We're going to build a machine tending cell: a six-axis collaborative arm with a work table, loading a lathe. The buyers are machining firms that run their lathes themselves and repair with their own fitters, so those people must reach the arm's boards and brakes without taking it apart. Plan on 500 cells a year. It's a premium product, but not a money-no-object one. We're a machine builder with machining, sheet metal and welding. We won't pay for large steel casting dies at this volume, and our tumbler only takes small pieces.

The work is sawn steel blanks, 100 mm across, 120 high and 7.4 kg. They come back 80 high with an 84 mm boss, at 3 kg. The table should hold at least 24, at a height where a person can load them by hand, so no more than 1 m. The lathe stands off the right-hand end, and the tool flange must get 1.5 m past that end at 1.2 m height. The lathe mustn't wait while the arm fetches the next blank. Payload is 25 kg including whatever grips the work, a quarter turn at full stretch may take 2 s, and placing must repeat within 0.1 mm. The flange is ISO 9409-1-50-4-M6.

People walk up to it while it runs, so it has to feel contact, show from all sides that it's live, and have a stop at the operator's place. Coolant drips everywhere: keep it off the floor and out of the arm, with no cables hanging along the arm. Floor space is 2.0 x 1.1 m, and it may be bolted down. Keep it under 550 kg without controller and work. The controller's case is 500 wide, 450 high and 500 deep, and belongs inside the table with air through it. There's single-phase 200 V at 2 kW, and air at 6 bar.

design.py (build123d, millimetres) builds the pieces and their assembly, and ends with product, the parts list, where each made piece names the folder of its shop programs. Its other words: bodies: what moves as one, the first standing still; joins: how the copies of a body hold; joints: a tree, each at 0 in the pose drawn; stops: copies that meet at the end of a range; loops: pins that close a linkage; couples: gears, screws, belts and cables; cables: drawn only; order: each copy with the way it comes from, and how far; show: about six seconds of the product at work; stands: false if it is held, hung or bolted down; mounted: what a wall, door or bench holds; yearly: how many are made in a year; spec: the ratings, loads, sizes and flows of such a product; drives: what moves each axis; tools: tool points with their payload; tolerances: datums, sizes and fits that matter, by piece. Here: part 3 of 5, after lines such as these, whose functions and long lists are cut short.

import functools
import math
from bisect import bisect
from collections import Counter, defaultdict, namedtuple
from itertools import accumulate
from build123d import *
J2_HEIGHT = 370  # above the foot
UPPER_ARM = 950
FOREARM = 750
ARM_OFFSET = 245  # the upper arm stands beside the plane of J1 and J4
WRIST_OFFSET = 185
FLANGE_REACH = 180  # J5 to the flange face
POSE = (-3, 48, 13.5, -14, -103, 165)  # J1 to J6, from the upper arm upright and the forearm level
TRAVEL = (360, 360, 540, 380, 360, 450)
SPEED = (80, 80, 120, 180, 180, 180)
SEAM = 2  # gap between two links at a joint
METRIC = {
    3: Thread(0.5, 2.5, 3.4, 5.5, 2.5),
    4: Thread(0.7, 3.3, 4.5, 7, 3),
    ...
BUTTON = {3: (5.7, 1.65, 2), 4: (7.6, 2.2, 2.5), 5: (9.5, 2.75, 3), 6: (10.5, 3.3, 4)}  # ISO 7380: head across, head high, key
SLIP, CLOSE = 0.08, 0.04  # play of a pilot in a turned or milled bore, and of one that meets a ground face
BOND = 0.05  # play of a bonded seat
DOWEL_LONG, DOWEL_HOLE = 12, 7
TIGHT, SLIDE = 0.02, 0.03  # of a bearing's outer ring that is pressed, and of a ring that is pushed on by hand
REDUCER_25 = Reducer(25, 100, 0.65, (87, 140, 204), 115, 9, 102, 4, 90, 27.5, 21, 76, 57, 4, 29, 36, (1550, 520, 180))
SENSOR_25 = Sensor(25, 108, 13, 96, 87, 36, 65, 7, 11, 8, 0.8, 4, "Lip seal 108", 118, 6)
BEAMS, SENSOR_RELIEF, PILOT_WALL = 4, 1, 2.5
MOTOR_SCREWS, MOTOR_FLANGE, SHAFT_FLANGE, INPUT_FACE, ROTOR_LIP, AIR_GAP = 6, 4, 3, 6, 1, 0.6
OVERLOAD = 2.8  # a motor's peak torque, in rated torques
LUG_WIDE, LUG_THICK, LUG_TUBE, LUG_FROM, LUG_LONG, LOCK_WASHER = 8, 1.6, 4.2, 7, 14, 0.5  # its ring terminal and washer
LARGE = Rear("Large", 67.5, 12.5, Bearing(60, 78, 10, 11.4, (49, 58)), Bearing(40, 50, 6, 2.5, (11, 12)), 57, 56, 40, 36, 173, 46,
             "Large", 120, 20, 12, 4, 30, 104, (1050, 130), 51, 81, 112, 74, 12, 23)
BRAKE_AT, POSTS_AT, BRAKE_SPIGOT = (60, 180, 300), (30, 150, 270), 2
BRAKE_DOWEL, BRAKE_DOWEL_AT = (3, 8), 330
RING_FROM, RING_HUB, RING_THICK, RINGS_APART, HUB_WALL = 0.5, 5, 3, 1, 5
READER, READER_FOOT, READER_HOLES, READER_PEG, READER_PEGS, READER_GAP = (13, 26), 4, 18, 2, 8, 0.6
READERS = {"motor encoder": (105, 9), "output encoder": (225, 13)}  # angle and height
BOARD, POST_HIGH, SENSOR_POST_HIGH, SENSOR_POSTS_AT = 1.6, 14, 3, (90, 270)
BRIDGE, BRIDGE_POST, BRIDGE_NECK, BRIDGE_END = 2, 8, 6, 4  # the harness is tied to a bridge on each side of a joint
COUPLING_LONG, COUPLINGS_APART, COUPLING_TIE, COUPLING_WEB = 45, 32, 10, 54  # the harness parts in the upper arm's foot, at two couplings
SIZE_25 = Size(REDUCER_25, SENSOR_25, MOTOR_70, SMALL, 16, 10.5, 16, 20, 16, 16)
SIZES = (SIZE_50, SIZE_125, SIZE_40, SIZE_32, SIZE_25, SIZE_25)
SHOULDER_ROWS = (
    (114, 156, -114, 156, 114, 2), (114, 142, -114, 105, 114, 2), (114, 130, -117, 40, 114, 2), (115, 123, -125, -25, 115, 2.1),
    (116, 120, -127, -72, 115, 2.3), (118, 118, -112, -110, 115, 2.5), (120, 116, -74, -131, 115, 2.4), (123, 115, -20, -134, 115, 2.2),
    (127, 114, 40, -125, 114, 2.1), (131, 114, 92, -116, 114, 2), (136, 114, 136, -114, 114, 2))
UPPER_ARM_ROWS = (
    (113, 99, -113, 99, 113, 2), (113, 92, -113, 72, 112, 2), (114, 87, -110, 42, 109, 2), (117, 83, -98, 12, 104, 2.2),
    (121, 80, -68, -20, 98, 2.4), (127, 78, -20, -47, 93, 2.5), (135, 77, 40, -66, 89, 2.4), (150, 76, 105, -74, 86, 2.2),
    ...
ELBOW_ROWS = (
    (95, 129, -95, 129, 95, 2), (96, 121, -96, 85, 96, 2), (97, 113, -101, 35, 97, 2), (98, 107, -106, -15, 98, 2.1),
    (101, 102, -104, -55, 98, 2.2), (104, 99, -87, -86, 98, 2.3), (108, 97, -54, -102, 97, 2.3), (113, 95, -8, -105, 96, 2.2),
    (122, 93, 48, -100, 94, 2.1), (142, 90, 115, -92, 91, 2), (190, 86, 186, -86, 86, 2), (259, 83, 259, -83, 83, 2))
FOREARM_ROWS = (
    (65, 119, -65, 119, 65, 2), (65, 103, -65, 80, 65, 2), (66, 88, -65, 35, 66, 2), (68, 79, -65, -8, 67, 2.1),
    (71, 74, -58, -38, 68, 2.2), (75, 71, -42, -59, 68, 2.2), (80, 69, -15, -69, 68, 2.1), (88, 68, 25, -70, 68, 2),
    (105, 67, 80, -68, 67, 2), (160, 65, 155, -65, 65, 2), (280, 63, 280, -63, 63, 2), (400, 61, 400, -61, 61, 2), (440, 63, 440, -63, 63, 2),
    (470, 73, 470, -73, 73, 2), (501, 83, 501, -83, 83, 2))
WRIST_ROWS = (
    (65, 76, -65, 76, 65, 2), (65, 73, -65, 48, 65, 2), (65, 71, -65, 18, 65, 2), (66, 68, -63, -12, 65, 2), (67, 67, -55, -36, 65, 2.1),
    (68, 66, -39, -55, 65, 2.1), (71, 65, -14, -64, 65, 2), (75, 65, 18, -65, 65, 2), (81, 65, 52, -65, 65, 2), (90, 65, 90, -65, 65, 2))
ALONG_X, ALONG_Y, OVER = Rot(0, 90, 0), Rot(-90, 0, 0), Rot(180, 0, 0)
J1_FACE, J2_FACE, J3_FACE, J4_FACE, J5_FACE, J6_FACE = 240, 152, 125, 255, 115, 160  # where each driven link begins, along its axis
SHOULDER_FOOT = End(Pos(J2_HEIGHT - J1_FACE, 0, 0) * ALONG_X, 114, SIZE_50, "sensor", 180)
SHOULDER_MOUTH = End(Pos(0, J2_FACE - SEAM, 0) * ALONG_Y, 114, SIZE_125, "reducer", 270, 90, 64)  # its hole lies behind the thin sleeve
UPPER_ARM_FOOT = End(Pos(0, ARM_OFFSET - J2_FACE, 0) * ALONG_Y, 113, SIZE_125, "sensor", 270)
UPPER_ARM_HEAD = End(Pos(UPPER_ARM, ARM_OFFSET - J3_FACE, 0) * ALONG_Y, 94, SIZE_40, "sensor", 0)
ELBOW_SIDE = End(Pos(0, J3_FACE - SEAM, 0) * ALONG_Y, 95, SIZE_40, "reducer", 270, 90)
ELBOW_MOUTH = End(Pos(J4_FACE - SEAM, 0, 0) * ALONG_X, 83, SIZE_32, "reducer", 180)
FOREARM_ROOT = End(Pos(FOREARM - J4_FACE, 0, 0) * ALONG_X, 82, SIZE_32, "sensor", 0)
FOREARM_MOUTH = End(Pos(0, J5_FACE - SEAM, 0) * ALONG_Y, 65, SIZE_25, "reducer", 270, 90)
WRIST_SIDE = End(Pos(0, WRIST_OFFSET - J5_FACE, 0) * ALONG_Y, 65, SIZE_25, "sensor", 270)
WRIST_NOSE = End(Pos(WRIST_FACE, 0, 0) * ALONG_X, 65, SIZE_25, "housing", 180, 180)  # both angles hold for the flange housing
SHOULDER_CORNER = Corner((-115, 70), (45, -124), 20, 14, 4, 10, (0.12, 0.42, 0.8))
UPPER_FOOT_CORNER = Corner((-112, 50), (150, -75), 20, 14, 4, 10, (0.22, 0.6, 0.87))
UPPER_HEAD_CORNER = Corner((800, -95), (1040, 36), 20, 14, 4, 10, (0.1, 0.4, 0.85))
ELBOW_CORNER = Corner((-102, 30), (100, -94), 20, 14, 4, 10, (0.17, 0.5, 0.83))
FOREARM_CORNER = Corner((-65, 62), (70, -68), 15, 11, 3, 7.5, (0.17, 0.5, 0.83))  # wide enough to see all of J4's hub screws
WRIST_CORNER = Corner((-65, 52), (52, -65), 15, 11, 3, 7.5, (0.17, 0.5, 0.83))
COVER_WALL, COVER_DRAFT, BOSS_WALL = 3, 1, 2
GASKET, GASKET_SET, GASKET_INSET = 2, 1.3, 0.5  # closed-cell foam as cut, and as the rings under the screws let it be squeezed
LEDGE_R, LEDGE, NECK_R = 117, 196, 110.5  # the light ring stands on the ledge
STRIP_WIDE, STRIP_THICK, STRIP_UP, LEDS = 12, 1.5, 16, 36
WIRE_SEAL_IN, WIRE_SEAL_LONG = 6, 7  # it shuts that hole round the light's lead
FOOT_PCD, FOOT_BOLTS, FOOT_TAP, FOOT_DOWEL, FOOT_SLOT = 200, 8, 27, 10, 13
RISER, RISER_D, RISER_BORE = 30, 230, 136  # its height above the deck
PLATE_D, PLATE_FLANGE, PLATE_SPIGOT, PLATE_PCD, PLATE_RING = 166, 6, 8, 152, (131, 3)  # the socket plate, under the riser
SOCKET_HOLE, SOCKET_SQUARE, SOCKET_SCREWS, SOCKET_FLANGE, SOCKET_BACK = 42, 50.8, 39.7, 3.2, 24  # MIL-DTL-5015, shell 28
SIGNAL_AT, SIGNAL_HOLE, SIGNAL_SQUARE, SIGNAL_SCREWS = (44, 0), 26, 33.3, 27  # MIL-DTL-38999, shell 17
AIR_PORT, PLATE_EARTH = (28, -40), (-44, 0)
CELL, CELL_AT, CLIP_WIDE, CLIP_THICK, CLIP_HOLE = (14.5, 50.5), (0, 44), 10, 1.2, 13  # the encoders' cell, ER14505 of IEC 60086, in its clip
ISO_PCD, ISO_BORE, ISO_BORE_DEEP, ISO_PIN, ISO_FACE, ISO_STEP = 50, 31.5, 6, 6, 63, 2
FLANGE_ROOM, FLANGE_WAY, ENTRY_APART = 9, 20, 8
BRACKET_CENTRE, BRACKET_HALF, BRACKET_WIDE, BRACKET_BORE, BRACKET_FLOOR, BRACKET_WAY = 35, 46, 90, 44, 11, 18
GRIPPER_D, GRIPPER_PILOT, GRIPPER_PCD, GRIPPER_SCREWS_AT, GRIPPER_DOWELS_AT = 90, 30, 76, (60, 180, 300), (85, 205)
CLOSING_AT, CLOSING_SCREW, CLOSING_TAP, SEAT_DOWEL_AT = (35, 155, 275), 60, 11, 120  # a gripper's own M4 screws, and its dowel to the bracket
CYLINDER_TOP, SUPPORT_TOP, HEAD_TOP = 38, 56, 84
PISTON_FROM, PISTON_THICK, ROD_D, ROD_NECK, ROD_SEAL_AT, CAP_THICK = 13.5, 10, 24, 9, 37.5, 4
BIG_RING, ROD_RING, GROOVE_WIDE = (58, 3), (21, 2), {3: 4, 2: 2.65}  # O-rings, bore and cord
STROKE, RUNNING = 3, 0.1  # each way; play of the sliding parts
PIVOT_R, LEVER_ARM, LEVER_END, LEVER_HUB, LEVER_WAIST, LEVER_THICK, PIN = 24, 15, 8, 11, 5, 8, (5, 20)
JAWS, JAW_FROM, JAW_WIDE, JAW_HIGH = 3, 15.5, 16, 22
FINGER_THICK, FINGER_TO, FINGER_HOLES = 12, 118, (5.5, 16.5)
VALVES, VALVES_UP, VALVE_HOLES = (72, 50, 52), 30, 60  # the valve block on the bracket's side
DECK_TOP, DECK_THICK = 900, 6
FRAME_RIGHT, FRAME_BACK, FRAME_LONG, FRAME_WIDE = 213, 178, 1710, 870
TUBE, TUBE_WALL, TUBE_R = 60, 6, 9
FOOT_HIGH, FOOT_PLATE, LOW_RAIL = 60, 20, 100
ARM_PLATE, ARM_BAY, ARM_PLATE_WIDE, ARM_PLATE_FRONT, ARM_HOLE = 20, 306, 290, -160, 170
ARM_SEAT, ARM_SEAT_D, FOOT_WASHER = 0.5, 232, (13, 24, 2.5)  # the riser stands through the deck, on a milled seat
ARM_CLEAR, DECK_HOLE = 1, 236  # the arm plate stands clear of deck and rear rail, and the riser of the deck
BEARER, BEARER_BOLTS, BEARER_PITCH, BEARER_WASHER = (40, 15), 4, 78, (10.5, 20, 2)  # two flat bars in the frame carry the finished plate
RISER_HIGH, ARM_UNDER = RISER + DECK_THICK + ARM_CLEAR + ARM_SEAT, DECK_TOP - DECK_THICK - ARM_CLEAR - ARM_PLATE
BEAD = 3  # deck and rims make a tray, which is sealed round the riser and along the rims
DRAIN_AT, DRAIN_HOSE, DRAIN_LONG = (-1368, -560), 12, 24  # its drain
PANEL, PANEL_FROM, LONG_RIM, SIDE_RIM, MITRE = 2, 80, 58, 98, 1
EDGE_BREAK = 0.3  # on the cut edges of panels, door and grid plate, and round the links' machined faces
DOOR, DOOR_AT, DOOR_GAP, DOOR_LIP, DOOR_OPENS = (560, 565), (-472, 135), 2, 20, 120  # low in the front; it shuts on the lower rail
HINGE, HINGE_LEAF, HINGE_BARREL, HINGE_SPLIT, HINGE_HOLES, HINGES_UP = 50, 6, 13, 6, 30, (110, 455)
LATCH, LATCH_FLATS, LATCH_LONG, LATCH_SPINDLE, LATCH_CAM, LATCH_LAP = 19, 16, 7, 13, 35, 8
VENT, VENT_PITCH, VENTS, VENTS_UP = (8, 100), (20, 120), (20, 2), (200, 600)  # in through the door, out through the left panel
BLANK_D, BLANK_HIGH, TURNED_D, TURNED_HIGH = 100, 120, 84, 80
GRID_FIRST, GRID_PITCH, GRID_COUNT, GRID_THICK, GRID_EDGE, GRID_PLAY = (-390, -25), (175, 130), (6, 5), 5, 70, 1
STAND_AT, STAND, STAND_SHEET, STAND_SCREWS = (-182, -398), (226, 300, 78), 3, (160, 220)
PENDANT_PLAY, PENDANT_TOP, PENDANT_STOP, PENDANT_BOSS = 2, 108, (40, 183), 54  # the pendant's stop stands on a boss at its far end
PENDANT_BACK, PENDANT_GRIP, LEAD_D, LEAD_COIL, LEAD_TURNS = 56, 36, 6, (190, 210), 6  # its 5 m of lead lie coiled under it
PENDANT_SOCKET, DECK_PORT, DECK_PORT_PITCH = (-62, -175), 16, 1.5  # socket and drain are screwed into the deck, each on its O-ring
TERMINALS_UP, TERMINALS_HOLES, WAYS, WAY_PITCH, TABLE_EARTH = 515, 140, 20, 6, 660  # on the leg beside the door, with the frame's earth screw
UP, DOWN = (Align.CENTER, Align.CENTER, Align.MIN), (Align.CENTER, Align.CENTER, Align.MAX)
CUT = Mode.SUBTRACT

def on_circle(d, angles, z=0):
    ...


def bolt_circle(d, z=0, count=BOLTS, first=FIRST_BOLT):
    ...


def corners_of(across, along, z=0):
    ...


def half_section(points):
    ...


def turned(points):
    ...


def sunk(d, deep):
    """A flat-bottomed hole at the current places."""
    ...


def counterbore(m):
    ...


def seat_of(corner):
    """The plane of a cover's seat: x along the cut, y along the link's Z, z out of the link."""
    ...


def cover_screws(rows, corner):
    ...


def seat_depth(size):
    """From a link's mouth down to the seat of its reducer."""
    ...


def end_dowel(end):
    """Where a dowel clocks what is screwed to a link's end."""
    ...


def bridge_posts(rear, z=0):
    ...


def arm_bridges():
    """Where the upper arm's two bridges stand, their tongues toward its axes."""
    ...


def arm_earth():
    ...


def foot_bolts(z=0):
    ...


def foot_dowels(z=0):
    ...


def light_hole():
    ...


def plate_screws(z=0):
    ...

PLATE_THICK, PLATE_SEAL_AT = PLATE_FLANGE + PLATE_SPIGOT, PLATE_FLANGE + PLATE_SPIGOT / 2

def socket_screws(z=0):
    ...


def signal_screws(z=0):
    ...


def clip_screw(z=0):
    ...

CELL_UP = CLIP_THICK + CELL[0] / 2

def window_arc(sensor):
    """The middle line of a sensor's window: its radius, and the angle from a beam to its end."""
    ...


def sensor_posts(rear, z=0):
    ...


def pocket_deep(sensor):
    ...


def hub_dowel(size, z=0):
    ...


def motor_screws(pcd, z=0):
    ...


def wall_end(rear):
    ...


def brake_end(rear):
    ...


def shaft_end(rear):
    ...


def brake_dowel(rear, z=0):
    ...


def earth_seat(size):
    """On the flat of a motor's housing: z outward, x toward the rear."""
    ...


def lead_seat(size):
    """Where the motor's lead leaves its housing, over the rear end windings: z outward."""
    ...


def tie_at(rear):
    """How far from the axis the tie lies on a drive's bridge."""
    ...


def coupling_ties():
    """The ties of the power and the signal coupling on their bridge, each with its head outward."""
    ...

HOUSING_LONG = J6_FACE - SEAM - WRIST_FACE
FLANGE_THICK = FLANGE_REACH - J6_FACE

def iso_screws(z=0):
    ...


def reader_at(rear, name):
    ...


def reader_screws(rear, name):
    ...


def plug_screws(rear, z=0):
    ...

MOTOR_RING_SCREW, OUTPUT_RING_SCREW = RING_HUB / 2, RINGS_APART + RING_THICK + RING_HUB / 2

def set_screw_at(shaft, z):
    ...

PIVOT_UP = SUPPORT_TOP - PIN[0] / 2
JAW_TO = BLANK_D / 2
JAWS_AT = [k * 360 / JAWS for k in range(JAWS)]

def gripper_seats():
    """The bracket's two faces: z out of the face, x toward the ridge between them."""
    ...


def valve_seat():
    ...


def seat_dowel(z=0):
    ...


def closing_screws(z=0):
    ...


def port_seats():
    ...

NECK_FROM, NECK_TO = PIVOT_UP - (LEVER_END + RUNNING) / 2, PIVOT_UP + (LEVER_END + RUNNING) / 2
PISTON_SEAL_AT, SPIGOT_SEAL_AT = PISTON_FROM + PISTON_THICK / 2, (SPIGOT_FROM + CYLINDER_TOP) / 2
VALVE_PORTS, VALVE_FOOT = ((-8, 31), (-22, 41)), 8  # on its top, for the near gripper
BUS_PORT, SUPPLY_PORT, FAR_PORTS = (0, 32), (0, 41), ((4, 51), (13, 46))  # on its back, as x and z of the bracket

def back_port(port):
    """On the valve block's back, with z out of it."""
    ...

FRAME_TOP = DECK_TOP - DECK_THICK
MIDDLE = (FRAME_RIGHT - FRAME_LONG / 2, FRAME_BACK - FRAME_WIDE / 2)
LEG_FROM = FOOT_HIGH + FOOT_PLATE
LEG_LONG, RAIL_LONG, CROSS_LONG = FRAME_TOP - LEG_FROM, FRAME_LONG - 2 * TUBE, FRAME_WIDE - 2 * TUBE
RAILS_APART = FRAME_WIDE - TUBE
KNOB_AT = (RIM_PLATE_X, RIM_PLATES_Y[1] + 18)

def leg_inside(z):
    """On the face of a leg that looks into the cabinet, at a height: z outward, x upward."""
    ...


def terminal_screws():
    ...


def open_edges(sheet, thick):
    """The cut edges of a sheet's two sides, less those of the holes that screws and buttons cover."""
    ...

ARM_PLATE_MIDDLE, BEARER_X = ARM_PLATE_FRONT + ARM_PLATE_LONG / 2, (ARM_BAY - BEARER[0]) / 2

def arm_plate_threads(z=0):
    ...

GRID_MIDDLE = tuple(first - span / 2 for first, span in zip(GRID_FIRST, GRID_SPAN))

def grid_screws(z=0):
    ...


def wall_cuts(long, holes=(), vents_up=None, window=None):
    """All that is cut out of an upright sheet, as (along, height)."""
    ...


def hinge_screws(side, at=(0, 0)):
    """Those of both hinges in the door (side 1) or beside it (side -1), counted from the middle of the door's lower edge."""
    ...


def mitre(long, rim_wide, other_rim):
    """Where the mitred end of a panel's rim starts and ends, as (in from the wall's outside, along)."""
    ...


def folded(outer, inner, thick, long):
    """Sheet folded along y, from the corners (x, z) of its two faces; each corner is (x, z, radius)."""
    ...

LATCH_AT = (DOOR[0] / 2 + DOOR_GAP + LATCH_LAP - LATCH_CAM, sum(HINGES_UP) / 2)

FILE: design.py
def door_cuts():
    with BuildSketch() as latch:
        with Locations(LATCH_AT):
            Circle(LATCH / 2 + 0.15)
            Rectangle(2 * LATCH, LATCH_FLATS + 0.3, mode=Mode.INTERSECT)
    return wall_cuts(0, [(hinge_screws(1), METRIC[5].clear)], VENTS_UP[0], latch.sketch)


def make_door():  # to the controller with its main switch and fuses, and to the arm's sockets
    (wide, high), t, cuts = DOOR, PANEL, door_cuts()
    with BuildPart() as door:
        add(folded([(0, 0), (0, high, 2 * t), (DOOR_LIP, high)], [(t, 0), (t, high - t, t), (DOOR_LIP, high - t)], t, wide))
        extrude(Plane.YZ * cuts, t, dir=(1, 0, 0), mode=CUT)
        chamfer(open_edges(door.part, t).filter_by(lambda e: math.dist((e.center().Y, e.center().Z), LATCH_AT) > LATCH), EDGE_BREAK)
    return door.part


STAND_WINDOW, STAND_WINDOW_UP, STAND_CORNER = (150, 40), 45, 14


def make_pendant_stand():
    (wide, long, high), t = STAND, STAND_SHEET
    x = wide / 2
    with BuildPart() as stand:
        add(folded([(-x, high), (-x, 0, 2 * t), (x, 0, 2 * t), (x, high)], [(t - x, high), (t - x, t, t), (x - t, t, t), (x - t, high)], t, long))
        fillet(stand.edges().filter_by(Axis.X).group_by(Axis.Z)[-1], STAND_CORNER)
        with BuildSketch(Plane.YZ):
            with Locations((0, STAND_WINDOW_UP)):
                RectangleRounded(*STAND_WINDOW, 6)
        extrude(amount=x, both=True, mode=CUT)
        with Locations(*corners_of(*STAND_SCREWS)):
            Hole(3)
    return stand.part


# ---------------------------------------------------------------- bought parts of the table, and its work
PENDANT_WIDE = STAND[0] - 2 * STAND_SHEET - PENDANT_PLAY


STOP_COLLAR, STOP_RISE, STOP_PUSH, STOP_DEEP = 11, 39, 5, 47
GRIP_BACK = 8 - STAND[1] / 2 + PENDANT_GRIP


def make_teach_pendant():
    """Its rubber bumper lies on the stand's walls, and its case hangs between them."""
    collar = make_stop_body()
    with BuildPart() as pendant:
        with BuildSketch(Plane.XY.offset(STAND[2])):
            RectangleRounded(STAND[0] + 14, STAND[1] + 24, 28)
        extrude(amount=PENDANT_TOP - STAND[2])
        fillet(pendant.edges().filter_by(GeomType.CIRCLE), 7)
        with BuildSketch(Plane.XY.offset(PENDANT_TOP)):  # the screen
            RectangleRounded(STAND[0] - 36, STAND[1] - 36, 4)
        extrude(amount=-1, mode=CUT)
        with BuildSketch(Plane.XY.offset(PENDANT_BACK)):  # its case
            RectangleRounded(PENDANT_WIDE, STAND[1] - 16, 12)
        extrude(amount=STAND[2] + 8 - PENDANT_BACK)
        with BuildSketch(Plane.XY.offset(12)):  # its front, with three grips
            with Locations((0, GRIP_BACK)):
                RectangleRounded(PENDANT_WIDE, PENDANT_GRIP, 12, align=(Align.CENTER, Align.MAX))
            with Locations((0, 12 - STAND[1] / 2)):
                with GridLocations(75, 0, 3, 1):
                    RectangleRounded(44, 40, 14)
        extrude(amount=STAND[2] - 4)
        with BuildSketch(Plane.XY.offset(PENDANT_TOP)):  # the closed boss that holds the stop's contacts
            with Locations(PENDANT_STOP):
                Circle(PENDANT_BOSS / 2)
                Rectangle(PENDANT_BOSS, PENDANT_STOP[1] - STAND[1] / 2 + 12, align=(Align.CENTER, Align.MAX))
        extrude(amount=PENDANT_BACK - PENDANT_TOP)
        with Locations((*PENDANT_STOP, PENDANT_TOP)):
            add(collar)
    return pendant.part


def make_stop_body():
    return turned([(0, -13), (11, -13), (11, 0), (14.75, 0), (14.75, STOP_COLLAR, 1), (9.15, STOP_COLLAR), (9.15, STOP_COLLAR - 0.8 - STOP_PUSH), (0, STOP_COLLAR - 0.8 - STOP_PUSH)])


def make_stop_head():
    with BuildPart() as head:
        with Locations((0, 0, STOP_RISE)):
            Cylinder(20, 19, align=DOWN)
        fillet(head.edges().group_by(Axis.Z)[-1], 9.5)
        with Locations((0, 0, STOP_COLLAR - 0.8)):
            Cylinder(9, 12, align=UP)
    return head.part


def panel_nut(bore, od, high):
    with BuildPart() as ring:
        Cylinder(od / 2, high, align=DOWN)
        with PolarLocations(od / 2, 12):
            Cylinder(1.4, high, align=DOWN, mode=CUT)
        Hole(bore / 2)
    return ring.part


def make_stop_contacts():
    with BuildPart() as contacts:
        with Locations((0, 0, -13)):
            Box(29.5, 29.5, 6, align=DOWN)
            with GridLocations(10, 0, 2, 1):
                Box(9.7, 38, STOP_DEEP - 13, align=DOWN)
    return contacts.part


def make_override_switch():
    return turned([(0, -36), (8.5, -36), (8.5, -10), (10, -10), (10, 0), (14, 0), (14, 4, 0.5), (3, 4), (3, 24, 0.5), (0, 24)])


def make_override_knob():
    with BuildPart() as knob:
        revolve(half_section([(3.05, 4.2), (23, 4.2, 1), (21, 48, 2), (0, 48), (0, 24.2), (3.05, 24.2)]), Axis.Z)
        with Locations((0, 0, 14)):
            with PolarLocations(23.5, 12):
                Cylinder(2.5, 40, align=UP, mode=CUT)
    return knob.part

def hinge_leaf(side):
    """Its back lies on z = 0 and its pin runs along y; the fixed leaf (side 1) has the lower barrel and the pin."""
    low, high = (-HINGE / 2, HINGE_SPLIT) if side > 0 else (HINGE_SPLIT + RUNNING, HINGE / 2)
    inner, pin = HINGE_BARREL / 2 + 0.3, HINGE_LEAF / 2
    with BuildPart() as leaf:
        with BuildSketch():
            with Locations((side * (HINGE / 2 + inner) / 2, 0)):
                RectangleRounded(HINGE / 2 - inner, HINGE, 2)
            with Locations((side * HINGE_BARREL / 2, (low + high) / 2)):
                Rectangle(HINGE_BARREL, high - low)
            with Locations(*((side * HINGE_HOLES / 2, way * HINGE_HOLES / 2) for way in (-1, 1))):
                Circle(METRIC[5].clear / 2, mode=CUT)
        extrude(amount=HINGE_LEAF)
        with Locations(Pos(0, low, HINGE_BARREL / 2) * ALONG_Y):
            Cylinder(HINGE_BARREL / 2 - 0.2, high - low, align=UP)
            Cylinder(pin, HINGE - 1, align=UP) if side > 0 else Cylinder(pin + SLIDE, high - low, align=UP, mode=CUT)
    return leaf.part


def make_latch_barrel():
    bore = LATCH_SPINDLE / 2 + BOND
    with BuildPart() as barrel:
        revolve(half_section([(bore, -LATCH_LONG), (LATCH / 2, -LATCH_LONG, 0.5), (LATCH / 2, 0), (11.5, 0), (11.5, 2.5, 1), (bore, 2.5)]), Axis.Z)
        with GridLocations(0, LATCH_FLATS + 4, 1, 2):
            Box(LATCH, 4, LATCH_LONG, align=DOWN, mode=CUT)
    return barrel.part


def make_latch_wing():
    with BuildPart() as wing:
        revolve(half_section([(0, -LATCH_LONG - RUNNING), (LATCH_SPINDLE / 2, -LATCH_LONG - RUNNING), (LATCH_SPINDLE / 2, 2.6), (10, 2.6), (10, 6, 1), (0, 6)]), Axis.Z)
        with BuildSketch(Plane.XY.offset(6)):
            SlotOverall(36, 7)
        extrude(amount=16)
        with Locations((0, 0, -LATCH_LONG)):  # the square that drives the cam
            Box(7, 7, PANEL + 1, align=DOWN)
    return wing.part


def make_latch_cam():  # cranked, to bear on the back of the panel
    root, tip, knee, t = -LATCH_LONG - RUNNING, -PANEL - RUNNING, LATCH - 4, PANEL
    with BuildPart() as cam:
        with BuildSketch(Plane.XZ):
            Polygon((-8, root), (knee, root), (knee + 5, tip), (LATCH_CAM, tip), (LATCH_CAM, tip - t), (knee + 6, tip - t), (knee + 1, root - t), (-8, root - t), align=None)
        extrude(amount=LATCH_FLATS / 2, both=True)
        Box(7.04, 7.04, 4 * LATCH_LONG, mode=CUT)
    return cam.part


def make_terminal_block():
    with BuildPart() as block:
        Box(TERMINALS_HOLES + 14, 22, 4, align=UP)
        Box(TERMINALS_HOLES - 12, 22, 20, align=UP)
        with GridLocations(TERMINALS_HOLES, 0, 2, 1):
            Hole(METRIC[4].clear / 2)
        with Locations((0, 0, 20)):
            with GridLocations(WAY_PITCH, 10, WAYS, 2):
                sunk(4, 4)
    return block.part


def hexagon(flats, bore):
    with BuildSketch() as outline:
        RegularPolygon(flats / 2, 6, major_radius=False)
        Circle(bore / 2, mode=CUT)
    return outline.sketch


SOCKET_TOP, SOCKET_THREAD, SOCKET_TAIL, PLUG_LEAD = 13, 8, 10, (40, 37)


def make_pendant_socket():  # M12 x 1 of IEC 61076-2-101
    flats = hexagon(19, 15)
    with BuildPart() as socket:
        revolve(half_section([(0, -SOCKET_TAIL), (DECK_PORT / 2, -SOCKET_TAIL, 0.8), (DECK_PORT / 2, 0), (7.5, 0), (7.5, SOCKET_TOP, 0.5), (6, SOCKET_TOP),
                              (6, SOCKET_TOP - SOCKET_THREAD), (0, SOCKET_TOP - SOCKET_THREAD)]), Axis.Z)
        extrude(flats, 4)
    return socket.part


def make_pendant_plug():
    """z = 0 lies on its socket's end; its lead leaves along -x."""
    out, up = PLUG_LEAD[0], PLUG_LEAD[1] - SOCKET_TOP
    with BuildPart() as plug:
        revolve(half_section([(0, 1 - SOCKET_THREAD), (6, 1 - SOCKET_THREAD, 0.5), (6, 0), (8, 0, 0.5), (8, 12, 0.5), (7, 12), (7, up + 7, 2), (0, up + 7)]), Axis.Z)
        with Locations(Pos(0, 0, up) * ALONG_X):
            Cylinder(6, out, align=DOWN)
    return plug.part


def make_drain_fitting():  # screwed in from below, its end just under the deck's top
    flats, tip = hexagon(21, 18), DECK_THICK - 0.5
    with BuildPart() as fitting:
        revolve(half_section([(5, -tip), (DECK_PORT / 2, -tip, 0.8), (DECK_PORT / 2, 0), (10, 0), (10, DRAIN_LONG, 1), (DRAIN_HOSE / 2 + 0.1, DRAIN_LONG),
                              (DRAIN_HOSE / 2 + 0.1, 4), (5, 4)]), Axis.Z)
        extrude(flats, 6)
    return fitting.part


def make_seam_sealant():  # a bead along the four rims, which also fills their mitres and the gap round the riser
    long, wide = FRAME_LONG + 2 * (PANEL - SIDE_RIM), FRAME_WIDE + 2 * (PANEL - LONG_RIM)
    (start, _), _ = mitre(FRAME_LONG, LONG_RIM, SIDE_RIM)
    x, y, riser = FRAME_LONG / 2 + PANEL - start, FRAME_WIDE / 2 + PANEL - start, (-MIDDLE[0], -MIDDLE[1])
    with BuildPart() as bead:
        with BuildSketch():
            Rectangle(long, wide)
            Rectangle(long - 2 * BEAD, wide - 2 * BEAD, mode=CUT)
            with Locations(riser):
                Circle(DECK_HOLE / 2 + BEAD)
            Rectangle(long, wide, mode=Mode.INTERSECT)
            for a, b, _ in corners_of(2, 2):
                corners = [(x - MITRE, y), (long / 2 - MITRE, wide / 2), (long / 2, wide / 2 - MITRE), (x, y - MITRE)]
                Polygon(*[(a * u, b * v) for u, v in corners][::round(a * b)], align=None)
        extrude(amount=PANEL)
        with Locations(riser):
            Cylinder(DECK_HOLE / 2, DECK_THICK, align=DOWN)
            Hole((RISER_D + BOND) / 2)
    return bead.part


def grommet(hole, sheet):
    r = hole / 2
    return turned([(r - 2.5, -2, 0.5), (r, -2), (r + 0.8, 0), (r, 0), (r, sheet), (r + 3, sheet), (r + 3, sheet + 2, 0.8), (r - 2.5, sheet + 2, 0.8)])


def make_levelling_foot():
    with BuildPart() as foot:
        revolve(half_section([(0, 0), (60, 0), (60, 8, 1), (20, 8), (13, 20), (8, 20), (8, 110, 1), (0, 110)]), Axis.Z)
        with BuildSketch(Plane.XY.offset(20)):
            RegularPolygon(12, 6, major_radius=False)
        extrude(amount=10)
        with Locations((46, 0)):  # for a floor anchor
            Hole(6.75)
    return foot.part


def make_blank():
    return turned([(0, 0), (BLANK_D / 2, 0, 1), (BLANK_D / 2, BLANK_HIGH, 1.5), (0, BLANK_HIGH)])


def make_turned_part():
    r, boss = BLANK_D / 2, TURNED_D / 2
    with BuildPart() as part:
        revolve(half_section([(14, 0), (r, 0, 1), (r, 22, 2), (boss, 22), (boss, TURNED_HIGH, 2), (24, TURNED_HIGH, 1), (24, TURNED_HIGH - 14), (14, TURNED_HIGH - 14)]), Axis.Z)
        with Locations((0, 0, TURNED_HIGH)):
            with PolarLocations(r - 4, 6):
                sunk(24, TURNED_HIGH - 22)
    return part.part


# ================================================================ standard parts
def cap_screw(m, long):
    thread = METRIC[m]
    with BuildPart() as screw:
        revolve(half_section([(0, -long), (m / 2, -long, min(0.6 * thread.pitch, 0.6)), (m / 2, 0), (thread.head / 2, 0), (thread.head / 2, m, m / 10), (0, m)]), Axis.Z)
        with BuildSketch(Plane.XY.offset(m)):
            RegularPolygon(thread.key / 2, 6, major_radius=False)
        extrude(amount=-0.55 * m, mode=CUT)
    return screw.part


def button_screw(m, long):
    head, high, key = BUTTON[m]
    with BuildPart() as screw:
        with BuildSketch(Plane.XZ):
            with BuildLine():
                Polyline((0.2 * head, high), (0, high), (0, -long), (0.4 * m, -long), (m / 2, 0.1 * m - long), (m / 2, 0), (head / 2, 0), (head / 2, 0.15 * high))
                RadiusArc((0.2 * head, high), (head / 2, 0.15 * high), 0.6 * head)
            make_face()
        revolve(axis=Axis.Z)
        with BuildSketch(Plane.XY.offset(high)):
            RegularPolygon(key / 2, 6, major_radius=False)
        extrude(amount=-0.6 * high, mode=CUT)
    return screw.part


def dowel(d, long):
    return turned([(0, 0), (d / 2, 0, d / 10), (d / 2, long, d / 10), (0, long)])


def nut(m, flats, high):
    with BuildPart() as piece:
        with BuildSketch():
            RegularPolygon(flats / 2, 6, major_radius=False)
            Circle(m / 2, mode=CUT)
        extrude(amount=high)
    return piece.part


def make_lock_nut():
    return nut(16, 24, 8)


def set_screw(m, long):
    with BuildPart() as screw:
        revolve(half_section([(0, -long), (m / 2, -long, 0.35), (m / 2, 0), (0, 0)]), Axis.Z)
        with BuildSketch():
            RegularPolygon(m / 4, 6, major_radius=False)
        extrude(amount=-0.65 * m, mode=CUT)
    return screw.part


def washer(bore, od, thick):
    return turned([(bore / 2, 0), (od / 2, 0), (od / 2, thick), (bore / 2, thick)])


# ================================================================ where everything stands, and the order in which it goes together
AT_BASE = Pos(0, 0, DECK_TOP + RISER)
AT_SHOULDER = AT_BASE * Rot(0, 0, POSE[0]) * Plane((0, 0, J2_HEIGHT), x_dir=(0, 0, -1), z_dir=(-1, 0, 0)).location
AT_UPPER_ARM = AT_SHOULDER * Pos(0, ARM_OFFSET, 0) * Rot(0, POSE[1], 0) * Rot(0, 0, 180)
AT_ELBOW = AT_UPPER_ARM * Pos(UPPER_ARM, ARM_OFFSET, 0) * Rot(0, 0, 180) * Rot(0, POSE[2] - 90, 0)
AT_FOREARM = AT_ELBOW * Pos(FOREARM, 0, 0) * Rot(POSE[3], 0, 0) * Rot(0, 180, 0)
AT_WRIST = AT_FOREARM * Pos(0, WRIST_OFFSET, 0) * Rot(0, 0, 180) * Rot(0, POSE[4], 0)
AT_FLANGE = AT_WRIST * Pos(FLANGE_REACH, 0, 0) * Rot(POSE[5], 0, 0) * ALONG_X
WORLD = Location()

places, bodies, joins, joints, stops, loops, couples, drives, cables = defaultdict(list), defaultdict(list, table=[]), [], [], [], [], [], [], []


def put(piece, body, *ats):
    """Places copies of a piece on a body, and gives their names."""
    first = len(places[piece]) + 1
    places[piece] += ats
    names = [f"{piece}-{first + k}" for k in range(len(ats))]
    bodies[body] += names
    return names


def spread(frame, spots, turn=WORLD):
    return [frame * Pos(p) * turn for p in spots]


def point(frame, *p):
    return (frame * Pos(*p)).position


def heading(frame, *way):
    return point(frame, *way) - frame.position


def step(names, frame=WORLD, travel=60, way=(0, 0, 1)):
    return {"put": names, "from": heading(frame, *way), "travel": travel}


def group(name, steps, frame=WORLD, travel=60, way=(0, 0, 1)):
    return [{"group": name, "steps": steps}, step(["@" + name], frame, travel, way)]


def screws(head, m, long, body, ats, travel=0):
    """Screws that go in side by side."""
    return step(put(f"{head} screw M{m}x{long}", body, *ats), ats[0], travel or long + 10)


def join(names, others, how):
    joins.extend([a, b, how] for a in names for b in others)
    return names


def press_dowel(size, body, holder, at, travel=20):
    """A dowel that goes half way into a face; at stands on that face."""
    return step(join(put(f"Dowel {size[0]}x{size[1]}", body, at * Pos(0, 0, -size[1] / 2)), holder, "press"), at, travel)


def hinge(name, on, moves, frame, way=(0, 0, 1), kind="hinge", **more):
    joints.append({"name": name, "type": kind, "on": on, "moves": moves, "at": frame.position, "axis": heading(frame, *way), **more})


def o_ring_on(size, body, at):
    return {"put": put(f"O-ring {size[0]}x{size[1]}", body, at), "in_place": "opened"}


BACK = (0, 0, -1)

# ---------------------------------------------------------------- the six axes
# Each axis: the link that houses its drive and that link's mouth, the driven link and its face, and how the drive is turned in its bore.
Axle = namedtuple("Axle", "name size housed mouth driven face clock")
AXLES = (
    Axle("J1", SIZES[0], "table", AT_BASE * Pos(0, 0, J1_FACE - SEAM), "shoulder", AT_SHOULDER * SHOULDER_FOOT.at, 0),
    Axle("J2", SIZES[1], "shoulder", AT_SHOULDER * SHOULDER_MOUTH.at, "upper arm", AT_UPPER_ARM * UPPER_ARM_FOOT.at, SHOULDER_MOUTH.clock),
    Axle("J3", SIZES[2], "elbow", AT_ELBOW * ELBOW_SIDE.at, "upper arm", AT_UPPER_ARM * UPPER_ARM_HEAD.at, ELBOW_SIDE.clock),
    Axle("J4", SIZES[3], "elbow", AT_ELBOW * ELBOW_MOUTH.at, "forearm", AT_FOREARM * FOREARM_ROOT.at, ELBOW_MOUTH.clock),
    Axle("J5", SIZES[4], "forearm", AT_FOREARM * FOREARM_MOUTH.at, "wrist", AT_WRIST * WRIST_SIDE.at, FOREARM_MOUTH.clock),
    Axle("J6", SIZES[5], "wrist", AT_WRIST * WRIST_NOSE.at * Pos(0, 0, HOUSING_LONG), "flange", AT_FLANGE * Pos(0, 0, -FLANGE_THICK) * OVER, WRIST_NOSE.clock))
J1, J2, J3, J4, J5, J6 = AXLES
CHAIN = ("table", "shoulder", "upper arm", "elbow", "forearm", "wrist", "flange")
for k, (frame, way) in enumerate(((AT_BASE, (0, 0, 1)), (AT_SHOULDER, (0, 1, 0)), (AT_ELBOW, (0, 1, 0)), (AT_ELBOW, (1, 0, 0)), (AT_WRIST, (0, 1, 0)), (AT_WRIST, (1, 0, 0)))):
    hinge(AXLES[k].name, CHAIN[k], CHAIN[k + 1], frame, way, range=[side * TRAVEL[k] / 2 - POSE[k] for side in (-1, 1)])


def seat_frame(axle):
    return axle.mouth * Pos(0, 0, -seat_depth(axle.size)) * Rot(0, 0, axle.clock)


def rear_frame(axle):
    return seat_frame(axle) * Pos(0, 0, -axle.size.reducer.depth) * OVER


def sensor_frame(axle):
    return axle.face * OVER * Pos(0, 0, -axle.size.sensor.thick)


def gauge_frames(axle):
    """The gauges lie alike on the four webs; the torque board feeds opposite ones the other way round."""
    sensor = axle.size.sensor
    return [sensor_frame(axle) * Rot(0, 0, k * 360 / BEAMS) * Pos(window_arc(sensor)[0], 0, sensor.thick - pocket_deep(sensor)) for k in range(BEAMS)]


def lug(body, at):
    """A ring terminal on a serrated washer."""
    return [step(put("Lock washer", body, at), at, 10), step(put("Ring terminal", body, at * Pos(0, 0, LOCK_WASHER)), at, 10)]


def earth(body, at):
    return [*lug(body, at), screws("Button", 4, 8, body, [at * Pos(0, 0, LOCK_WASHER + LUG_THICK)], 10)]


ties = []


def close_tie(rear, body, at, held):
    return {"put": join(put(f"{rear.name} cable tie", body, at), held, "tie"), "in_place": "tied"}


def through_corner(names, at, along):
    """In through the open corner of the upper arm's foot, along the arm, and onto its place."""
    return {"put": names, "path": [heading(at, 0, 0, 20), heading(at, 0, along, 0), heading(at, 0, 0, 130)]}


def bridge(rear, body, at, on_bench=False, couplings=False):
    """A harness bridge on its two posts; its tie is closed when the harness lies on it."""
    name, post = ("Coupling bridge", POST_HIGH) if couplings else (f"{rear.name} harness bridge", BRIDGE_POST)
    bar = put(name, body, at * Pos(0, 0, post))
    steps = [step(put(f"Standoff {post}", body, *spread(at, bridge_posts(rear))), at, 20),
             through_corner(bar, at, 80) if couplings else step(bar, at, 10),
             screws("Cap", 3, 6, body, spread(at, bridge_posts(rear, post + BRIDGE)))]
    (steps if on_bench else ties).append(close_tie(rear, body, at * Pos(0, tie_at(rear), post), bar))
    for kind, tie in zip(("Power", "Signal") if couplings else (), coupling_ties()):
        lying = at * Pos(tie.position) * Pos(0, COUPLING_TIE, post + BRIDGE + rear.bundle / 2) * Rot(90, 0, 0)
        socket, plug = (put(f"{kind} coupling {half}", body, lying) for half in ("socket", "plug"))
        ties.extend([through_corner(socket + plug, at, 140), close_tie(rear, body, at * Pos(0, 0, post) * tie, bar + socket)])
    return steps


def joint_torques(size):
    """Rated and peak: the motor's through the gearing, as far as the reducer bears them and the amplifier feeds them."""
    gear = size.reducer
    geared = size.motor.torque * gear.ratio * gear.efficiency
    return {"rated": int(min(geared, gear.torques[1])), "peak": int(min(OVERLOAD * geared, gear.torques[2], size.limit))}


def encoders(axle):
    """Both rings come off when their set screws are undone; the brake then slides off the harness' unplugged end."""
    rear, big, back = axle.size.rear, axle.size.rear.name, rear_frame(axle)
    brake, steps = back * Pos(0, 0, brake_end(rear)), []
    for name, body, z, shaft, up in (("motor encoder", axle.name + " rotor", brake_end(rear) + RING_FROM, rear.end - CLOSE, MOTOR_RING_SCREW),
                                     ("output encoder", axle.driven, shaft_end(rear), rear.tube - SLIDE, OUTPUT_RING_SCREW)):
        ring = back * Pos(0, 0, z)
        steps += [step(put(f"{big} {name} ring", body, ring), back, 30), screws("Set", 3, HUB_WALL, body, [ring * set_screw_at(shaft, up)], 8)]
    for name, piece in zip(READERS, ("Encoder reader", "Output encoder reader")):
        steps += [step(put(piece, axle.housed, brake * reader_at(rear, name)), back, 30),
                  screws("Cap", 3, 10, axle.housed, [brake * hole * Pos(0, 0, READER_FOOT) for hole in reader_screws(rear, name)])]
    return steps


def drive_unit(axle, link):
    """A joint's drive is built on the bench, from the reducer backward, and goes into its link as one."""
    size, fixed, spinning, driven = axle.size, axle.housed, axle.name + " rotor", axle.driven
    gear, motor, rear, big = size.reducer, size.motor, size.rear, size.rear.name
    seat, back = seat_frame(axle), rear_frame(axle)
    at = lambda z: back * Pos(0, 0, z)
    case, wave = put(f"Reducer {gear.size} housing", fixed, seat), put(f"Reducer {gear.size} {gear.input}", spinning, seat)
    output = put(f"Reducer {gear.size} output", driven, sensor_frame(axle) * Pos(0, 0, -gear.face))
    shaft, housing = put(f"Rotor shaft {motor.od}", spinning, back), put(f"Motor housing {motor.od}", fixed, back)
    coils, magnets = join(put(f"Motor {motor.od} stator", fixed, back), housing, "glue"), join(put(f"Motor {motor.od} rotor", spinning, back), shaft, "glue")
    inner, outer = put(f"{big} bearing inner ring", spinning, at(rear.wall_from)), put(f"{big} bearing outer ring", fixed, at(rear.wall_from))
    tube = join(put(f"{big} cable tube", driven, at(-gear.depth - size.tube_in)), output, "glue")
    pocket, board_at = at(shaft_end(rear) - rear.tube_bearing.wide), brake_end(rear) + POST_HIGH
    steps = [
        step(case + wave + output),
        *group(spinning, [step(shaft), step(magnets, back, 100)], back, 20),
        screws("Button", motor.m, 8, spinning, spread(back, motor_screws(motor.shaft_pcd, INPUT_FACE + SHAFT_FLANGE)), 100),
        step(join(inner, shaft, "press") + outer, back),
        step(join(put(f"{big} tube bearing outer ring", spinning, pocket), shaft, "press") + put(f"{big} tube bearing inner ring", driven, pocket), back, 20),
        step(tube, back, rear.tube_long + 10),
        *group(axle.name + " stator", [
            step(housing), step(coils, back, 90, BACK), step(join(put("Lead bush", fixed, back * lead_seat(size)), housing, "press"), back * lead_seat(size), 10),
            press_dowel(BRAKE_DOWEL, fixed, housing, back * Pos(brake_dowel(rear, wall_end(rear))))], back, 130),
        screws("Cap", motor.m, 10, fixed, spread(back, motor_screws(motor.pcd, MOTOR_FLANGE)), 100),
        step(put(f"{rear.brake} brake", fixed, at(wall_end(rear))) + put(f"{rear.brake} brake hub", spinning, at(wall_end(rear))), back, 50),
        screws("Cap", rear.brake_m, rear.brake_screw, fixed, spread(back, on_circle(rear.brake_pcd, BRAKE_AT, brake_end(rear)))),
        *earth(fixed, back * earth_seat(size)),
        *encoders(axle),
        step(put("Motor plug", fixed, back * Pos(rear.plug, 0, brake_end(rear))), back, 30),
        screws("Cap", 3, 10, fixed, spread(back, plug_screws(rear, brake_end(rear) + READER_FOOT))),
        step(put(f"Standoff {POST_HIGH}", fixed, *spread(back, on_circle(rear.brake_pcd, POSTS_AT, brake_end(rear)))), back, 30),
        step(put(f"{big} joint board", fixed, at(board_at)), back, 30),
        screws("Cap", 3, 6, fixed, spread(back, on_circle(rear.brake_pcd, POSTS_AT[2:], board_at + BOARD))),
        # J4 is plugged and tied in front of the elbow's mouth, and goes in as the harness is drawn back through the open corner.
        *bridge(rear, fixed, at(board_at + BOARD), on_bench=axle is J4)]
    hinge(spinning, fixed, spinning, seat)
    turns = next(j for j in joints if j["name"] == axle.name)["axis"].dot(heading(seat, 0, 0, 1)) * (-1 if axle is J3 else 1)
    couples.append({"follows": spinning, "drive": axle.name, "ratio": -round(turns) * gear.ratio, "between": wave + output, "unit": True})
    drives.append({"joint": axle.name, "by": coils + magnets, **joint_torques(size), "speed": SPEED[AXLES.index(axle)], "brake": True})
    flange_screw = 60 if axle is J6 else size.flange_screw  # J6's reach through the flange housing into the wrist
    return [press_dowel((size.sensor.dowel, DOWEL_LONG), fixed, link, seat * Pos(gear.pcd / 2, 0, 0), seat_depth(size) + DOWEL_LONG),
            *group(axle.name + " drive", steps, seat, 240),
            screws("Cap", gear.m, flange_screw, fixed, spread(seat, bolt_circle(gear.pcd, gear.thick)), flange_screw + 40),
            seal(axle, link)]


def seal(axle, housing):
    at = axle.mouth * Pos(0, 0, -axle.size.sensor.seal_wide)
    return step(join(put(axle.size.sensor.seal, axle.housed, at), housing, "press"), at, 20)


def sensor_unit(axle, way):
    """A torque sensor with the dowels that clock it on its link and on its reducer. Its gauges and board are calibrated with it and changed
    with it; its zero is taken again once its screws are tight."""
    size, body, at = axle.size, axle.driven, sensor_frame(axle)
    wheel = put("Flange torque sensor" if axle is J6 else f"Torque sensor {size.sensor.size}", body, at)
    top = size.sensor.thick + SENSOR_POST_HIGH
    steps = [
        step(wheel),
        *(press_dowel((size.sensor.dowel, DOWEL_LONG), body, wheel, at * face) for face in (Pos(size.sensor.pcd / 2, 0, size.sensor.thick), Pos(hub_dowel(size)) * OVER)),
        step(join(put("Strain gauge", body, *gauge_frames(axle)), wheel, "glue"), at, 20),
        step(put("Spacer 3", body, *spread(at, sensor_posts(size.rear, size.sensor.thick))), at, 20),
        step(put(f"{size.rear.name} torque board", body, at * Pos(0, 0, top)), at, 20),
        screws("Cap", 3, 10, body, spread(at, sensor_posts(size.rear, top + BOARD)))]
    return group(axle.name + " sensor", steps, at, 40, way)


def hub_screws(axle, travel):
    size = axle.size
    return screws("Cap", size.reducer.out_m, size.hub_screw, axle.driven, spread(sensor_frame(axle), bolt_circle(size.reducer.out_pcd, size.sensor.thick)), travel)


def sensor_on_link(axle):
    size, m = axle.size, axle.size.reducer.m
    ats = spread(sensor_frame(axle), bolt_circle(size.sensor.pcd, SENSOR_RELIEF + counterbore(m)[1]), OVER)
    return [*sensor_unit(axle, BACK), screws("Cap", m, size.rim_screw, axle.driven, ats)]


def close_corner(name, body, frame, rows, corner):
    seat = frame * seat_of(corner).location
    spots = [(*p, GASKET_SET + COVER_WALL) for p in cover_screws(rows, corner)]
    return [step(put(name + " gasket", body, seat * Pos(0, 0, (GASKET_SET - GASKET) / 2)), seat, 90),
            step(put(name + " cover", body, seat * Pos(0, 0, GASKET_SET)), seat, 90),
            screws("Button", corner.m, 10 if corner.m == 4 else 8, body, spread(seat, spots), 70)]


AT_PLATE = AT_BASE * Pos(0, 0, -RISER_HIGH - PLATE_FLANGE)
PLATE_STUD, AT_CLIP = (AT_PLATE * Pos(*at, PLATE_THICK) * Rot(0, 0, -90) for at in (PLATE_EARTH, CELL_AT))


def socket_plate():
    """It goes up last, when J1 is plugged and tied, and the harness' loop winds into the riser."""
    steps = [
        step(put("Socket plate", "table", AT_PLATE)),
        o_ring_on(PLATE_RING, "table", AT_PLATE * Pos(0, 0, PLATE_SEAL_AT)),
        step(put("Arm socket", "table", AT_PLATE * OVER), way=BACK),
        screws("Cap", 3, 8, "table", spread(AT_PLATE * OVER, socket_screws(SOCKET_FLANGE)), 30),
        step(put("Signal socket", "table", AT_PLATE * Pos(SIGNAL_AT) * OVER), way=BACK),
        screws("Cap", 3, 8, "table", spread(AT_PLATE, signal_screws(-SOCKET_FLANGE), OVER), 30),
        step(put("Air fitting", "table", AT_PLATE * Pos(AIR_PORT) * OVER), way=BACK),
        step(put("Air fitting", "table", AT_PLATE * Pos(*AIR_PORT, PLATE_THICK))),
        *earth("table", PLATE_STUD),
        *group("cell", [step(clip := put("Cell clip", "table", AT_CLIP)),
                        step(join(put("Encoder cell", "table", AT_CLIP * Pos(0, 0, CELL_UP) * ALONG_Y), clip, "clamp"), AT_CLIP, way=(0, 1, 0))]),
        screws("Button", 4, 8, "table", [AT_PLATE * Pos(clip_screw(PLATE_THICK + 2 * CLIP_THICK))])]
    return [*group("socket plate", steps, travel=70, way=BACK), screws("Cap", 4, 12, "table", spread(AT_PLATE, plate_screws(), OVER), 30)]


def arm():
    base, riser = put("Base", "table", AT_BASE), put("Riser", "table", AT_BASE * Pos(0, 0, -RISER_HIGH))
    shoulder, upper_arm, elbow = put("Shoulder", "shoulder", AT_SHOULDER), put("Upper arm", "upper arm", AT_UPPER_ARM), put("Elbow", "elbow", AT_ELBOW)
    forearm, wrist = put("Forearm", "forearm", AT_FOREARM), put("Wrist", "wrist", AT_WRIST)
    nose, flange = AT_WRIST * WRIST_NOSE.at, AT_FLANGE * Pos(0, 0, -FLANGE_THICK)
    housing, tool_flange = put("Flange housing", "wrist", nose), put("Tool flange", "flange", flange)
    wire_seal, (foot_bridge, head_bridge) = AT_BASE * light_hole() * Pos(0, 0, -WIRE_SEAL_IN), (AT_UPPER_ARM * at for at in arm_bridges())
    pins = [*spread(AT_BASE, foot_dowels()), *spread(AT_BASE, foot_dowels(-RISER_HIGH), OVER)]
    return [
        *group("riser", [step(riser), *(press_dowel((FOOT_DOWEL, 2 * FOOT_DOWEL), "table", riser, at) for at in pins)]),
        *group("base", [
            step(base),
            step(join(put("LED strip", "table", AT_BASE * Pos(0, 0, LEDGE + STRIP_UP)), base, "glue")),
            step(join(put("Wire seal", "table", wire_seal), base, "press"), wire_seal, 20),
            step(join(put("Light ring lens", "table", AT_BASE * Pos(0, 0, LEDGE)), base, "glue")),  # in silicone all round, at its foot and at its lip
            *drive_unit(J1, base)]),
        step(put("Washer M12", "table", *spread(WORLD, foot_bolts(ARM_UNDER), OVER)), travel=10, way=BACK),  # 300 HV
        screws("Cap", 12, 80, "table", spread(WORLD, foot_bolts(ARM_UNDER - FOOT_WASHER[2]), OVER)),
        *group("shoulder", [step(shoulder), *sensor_on_link(J1)], J1.mouth), hub_screws(J1, 260),
        *drive_unit(J2, shoulder),
        *group("upper arm", [step(upper_arm), *sensor_on_link(J2), *sensor_on_link(J3)], J2.mouth), hub_screws(J2, 200),
        *group("elbow", [step(elbow), *drive_unit(J3, elbow)], J3.face), hub_screws(J3, 230),
        *earth("upper arm", AT_UPPER_ARM * arm_earth()), *bridge(LARGE, "upper arm", foot_bridge, couplings=True), *bridge(LARGE, "upper arm", head_bridge),
        *drive_unit(J4, elbow),
        *group("forearm", [step(forearm), *sensor_on_link(J4)], J4.mouth), hub_screws(J4, 620),  # along the forearm, from J5's open corner
        *drive_unit(J5, forearm),
        *group("wrist", [step(wrist), *sensor_on_link(J5)], J5.mouth), hub_screws(J5, 150),
        press_dowel((SENSOR_25.dowel, DOWEL_LONG), "wrist", wrist, nose * end_dowel(WRIST_NOSE)),
        step(housing, nose, 20), *drive_unit(J6, housing),
        *sensor_unit(J6, (0, 0, 1)), hub_screws(J6, 40),
        step(tool_flange, flange, 30),
        screws("Cap", REDUCER_25.m, SIZE_25.rim_screw, "flange", spread(flange, bolt_circle(SENSOR_25.pcd, FLANGE_THICK - ISO_STEP - FLANGE_ROOM))),
        step(join(put("Entry seal", "flange", flange), tool_flange, "press"), flange, 20),
        *ties,
        *socket_plate(),
        *close_corner("Shoulder", "shoulder", AT_SHOULDER, SHOULDER_ROWS, SHOULDER_CORNER),
        *close_corner("Upper arm foot", "upper arm", AT_UPPER_ARM, UPPER_ARM_ROWS, UPPER_FOOT_CORNER),
        *close_corner("Upper arm head", "upper arm", AT_UPPER_ARM, UPPER_ARM_ROWS, UPPER_HEAD_CORNER),
        *close_corner("Elbow", "elbow", AT_ELBOW, ELBOW_ROWS, ELBOW_CORNER),
        *close_corner("Forearm", "forearm", AT_FOREARM, FOREARM_ROWS, FOREARM_CORNER),
        *close_corner("Wrist", "wrist", AT_WRIST, WRIST_ROWS, WRIST_CORNER)]

# ---------------------------------------------------------------- the double gripper
def gripper(number, at, finger_name):
    """Air moves the piston; its rod rocks three elbow levers, and each of them slides a jaw. Three screws of its own keep it closed off the bracket."""
    name, moving = f"gripper {number}", f"piston {number}"
    cylinder, piston = put("Gripper cylinder", "flange", at), put("Gripper piston", moving, at)
    support, head = put("Lever support", "flange", at), put("Gripper head", "flange", at)
    hinge(name, "flange", moving, at * Pos(0, 0, PISTON_SEAL_AT), kind="slide", range=[-STROKE, STROKE])
    stops.extend([{"joint": name, "at": -STROKE, "between": piston + cylinder}, {"joint": name, "at": STROKE, "between": piston + support}])
    drives.append({"joint": name, "by": cylinder + piston, "rated": 1500, "peak": 1590, "speed": 30})  # 63 bore less the rod, at 6 bar
    levers, jaws, fingers = [], [], []
    for letter, angle in zip("abc", JAWS_AT):
        ray, lever, jaw = at * Rot(0, 0, angle), f"lever {number}{letter}", f"jaw {number}{letter}"
        pivot, track = ray * Pos(PIVOT_R, 0, PIVOT_UP) * Rot(90, 0, 0), ray * Pos(0, 0, SUPPORT_TOP)
        hinge(lever, "flange", lever, pivot, range=[-12, 12])
        hinge(jaw, "flange", jaw, track * Pos(JAW_TO - FINGER_THICK, 0, JAW_HIGH / 2), (1, 0, 0), "slide", range=[-STROKE, STROKE])
        loops.append({"between": [moving, lever], "type": "slot", "at": point(pivot, -LEVER_ARM, 0), "axis": heading(pivot, 0, 0, 1), "along": heading(ray, 1, 0, 0)})
        loops.append({"between": [jaw, lever], "type": "slot", "at": point(pivot, 0, LEVER_ARM), "axis": heading(pivot, 0, 0, 1), "along": heading(ray, 0, 0, 1)})
        levers += group(lever, [step(put("Elbow lever", lever, pivot * Pos(0, 0, -LEVER_THICK / 2))),
                                step(put(f"Dowel {PIN[0]}x{PIN[1]}", "flange", pivot * Pos(0, 0, -PIN[1] / 2)), pivot, 25)], at, 40)
        jaws.append(step(put("Jaw", jaw, track), at, 40))
        fingers += [step(put(finger_name, jaw, track * Pos(JAW_TO, 0, 0)), ray, 20, (1, 0, 0)),
                    screws("Cap", 5, 16, jaw, [track * Pos(JAW_TO + FINGER_THICK - 4, 0, z) * ALONG_X for z in FINGER_HOLES])]
    ring = lambda size, body, z: o_ring_on(size, body, at * Pos(0, 0, z))
    steps = [
        step(cylinder),
        step(put("Air fitting", "flange", *(at * port for port in port_seats())), at, 20, (0, 1, 0)),
        *group(moving, [step(piston), ring(BIG_RING, moving, PISTON_SEAL_AT), ring(ROD_RING, moving, ROD_SEAL_AT)], at, 40),
        *group(f"support {number}", [step(support), ring(BIG_RING, "flange", SPIGOT_SEAL_AT),
                                     step(join(put("Dowel 4x12", "flange", *spread(at, on_circle(GRIPPER_PCD, GRIPPER_DOWELS_AT, SUPPORT_TOP - DOWEL_LONG / 2))), support, "press"), at, 20)], at, 40),
        *levers,
        step(put("Rod cap", moving, at * Pos(0, 0, NECK_TO)), at, 30),
        screws("Cap", 5, 12, moving, [at * Pos(0, 0, NECK_TO + CAP_THICK)]),
        *jaws,
        step(head, at, 70),
        screws("Cap", 4, CLOSING_SCREW, "flange", spread(at, closing_screws(counterbore(4)[1]), OVER)),
        press_dowel((4, DOWEL_LONG), "flange", cylinder, at * Pos(seat_dowel()) * OVER)]
    return [*group(name, steps, at, 20), screws("Cap", 6, 90, "flange", spread(at, on_circle(GRIPPER_PCD, GRIPPER_SCREWS_AT, HEAD_TOP - counterbore(6)[1]))), *fingers]


def hand():
    bracket, valves = put("Gripper bracket", "flange", AT_FLANGE), AT_FLANGE * valve_seat()
    pin = join(put(f"Dowel {ISO_PIN}x{DOWEL_LONG}", "flange", AT_FLANGE * Pos(ISO_PCD / 2, 0, -DOWEL_LONG / 2)), bracket, "press")
    return [
        *group("bracket", [step(bracket), step(pin, AT_FLANGE, 20, BACK)], AT_FLANGE, 20),
        screws("Cap", 6, 20, "flange", spread(AT_FLANGE, iso_screws(BRACKET_FLOOR)), 100),
        step(put("Valve block", "flange", valves), valves, 20),
        screws("Cap", 4, 16, "flange", [valves * Pos(side * VALVE_HOLES / 2, 0, VALVE_FOOT) for side in (-1, 1)], 60),
        step(put("Tool plug", "flange", valves * back_port(BUS_PORT)), valves, BRACKET_WIDE + 10, BACK),
        *gripper(1, AT_FLANGE * gripper_seats()[0], "Finger"),  # for the blank
        *gripper(2, AT_FLANGE * gripper_seats()[1], "Stepped finger")]  # for the turned part


# ---------------------------------------------------------------- the table
POSTS = [Pos(*MIDDLE, 0) * Pos(x * (FRAME_LONG - TUBE) / 2, y * RAILS_APART / 2, 0) * Rot(0, 0, turn) for x, y, turn in ((-1, -1, 0), (1, -1, 90), (1, 1, 180), (-1, 1, 270))]
LEGS = [post * Pos(0, 0, LEG_FROM + LEG_LONG / 2) * Rot(0, -90, 0) for post in POSTS]
TERMINALS, TABLE_STUD = LEGS[1] * leg_inside(TERMINALS_UP), LEGS[1] * leg_inside(TABLE_EARTH) * Rot(0, 0, 180)


def frame_weldment():
    centre, across = Pos(*MIDDLE, 0), Rot(0, 0, 90)
    legs = put("Leg", "table", *LEGS)
    feet = put("Foot plate", "table", *(post * Pos(0, 0, FOOT_HIGH) for post in POSTS))
    levels, ends = (LOW_RAIL + TUBE / 2, FRAME_TOP - TUBE / 2), (FRAME_RIGHT - FRAME_LONG + TUBE / 2, FRAME_RIGHT - TUBE / 2)
    front, rear = (put("Long rail", "table", *(centre * Pos(0, side * RAILS_APART / 2, z) for z in levels)) for side in (-1, 1))
    left, right = (put("Cross rail", "table", *(Pos(x, MIDDLE[1], z) * across for z in levels)) for x in ends)
    low_bearers, bearers = (put("Cross rail", "table", *(Pos(x, MIDDLE[1], z) * across for x in (-(ARM_BAY + TUBE) / 2, GRID_MIDDLE[0]))) for z in levels)
    bars = put("Plate bearer", "table", *(Pos(side * BEARER_X, ARM_PLATE_MIDDLE, ARM_UNDER - BEARER[1] / 2) * across for side in (-1, 1)))
    for k, rails in enumerate((front, right, rear, left)):  # MIG fillet welds
        join(rails, [legs[k], legs[(k + 1) % 4]], "weld")
        join([feet[k]], [legs[k]], "weld")
    join(low_bearers, [front[0], rear[0]], "weld")
    join(bearers, [front[1], rear[1]], "weld")
    for bar, rail in zip(bars, (bearers[0], right[1])):  # above and below, with both bars clamped to one flat plate
        join([bar], [rail], "weld")
    return [step(legs[:1]), step(front, way=(1, 0, 0)), step(legs[1:2], way=(1, 0, 0)), step(left + right + low_bearers + bearers, way=(0, 1, 0)), step(legs[2:], way=(0, 1, 0)),
            step(rear, travel=80, way=(0, 1, 0)), step(bars), step(feet, way=BACK),
            *[s for k, post in enumerate(POSTS) for s in group(f"foot {k + 1}", [  # each with its anchor hole outside the cabinet
                step(put("Levelling foot", "table", post * Rot(0, 0, -90))), step(put("Lock nut", "table", post * Pos(0, 0, FOOT_HIGH - 8)), travel=70)], way=BACK)]]


def stop_button(name, at, head, body):
    """It latches when it is pressed, and is turned to let go."""
    hinge(name, "table", name, at * Pos(0, 0, STOP_COLLAR), BACK, "slide", range=[0, STOP_PUSH], holds_by=head + body)
    return body + head


def deck():
    top, under = Pos(0, 0, DECK_TOP), ARM_UNDER - BEARER[1]
    stand, socket = top * Pos(*STAND_AT, 0), top * Pos(*PENDANT_SOCKET, 0)
    button, pendant = stand * Pos(*PENDANT_STOP, PENDANT_TOP), put("Teach pendant", "table", stand)
    return [
        *group("frame", frame_weldment()),
        step(put("Arm plate", "table", Pos(0, 0, ARM_UNDER))),
        step(put("Washer M10", "table", *spread(WORLD, arm_plate_threads(under), OVER)), travel=10, way=BACK),
        screws("Cap", 10, 30, "table", spread(WORLD, arm_plate_threads(under - BEARER_WASHER[2]), OVER)),
        step(put("Terminal block", "table", TERMINALS), TERMINALS),
        screws("Cap", 4, 12, "table", [LEGS[1] * at * Pos(0, 0, 4) for at in terminal_screws()]),
        *earth("table", TABLE_STUD),
        step(put("Rail grommet", "table", Pos(*KNOB_AT, FRAME_TOP - TUBE + TUBE_WALL) * OVER), way=BACK),
        step(put("Deck", "table", Pos(0, 0, FRAME_TOP))),
        step(put("Drain fitting", "table", Pos(*DRAIN_AT, FRAME_TOP) * OVER), travel=20, way=BACK),
        step(put("Pendant socket", "table", socket), travel=20),
        step(put("Grid plate", "table", top)),
        screws("Button", 5, 10, "table", spread(top, grid_screws(GRID_THICK))),
        step(holder := put("Pendant stand", "table", stand)),
        screws("Button", 5, 8, "table", spread(stand, corners_of(*STAND_SCREWS, STAND_SHEET))),
        step(put("Pendant plug", "table", socket * Pos(0, 0, SOCKET_TOP)), travel=20),
        step(stop_button("pendant stop", button, put("Pendant stop head", "pendant stop", button), join(pendant, holder, "rests")), travel=100)]


def on_wall(y, z):
    """On the outside of an upright sheet: z outward, y upward."""
    return Plane((0, y, z), x_dir=(0, -1, 0), z_dir=(-1, 0, 0)).location
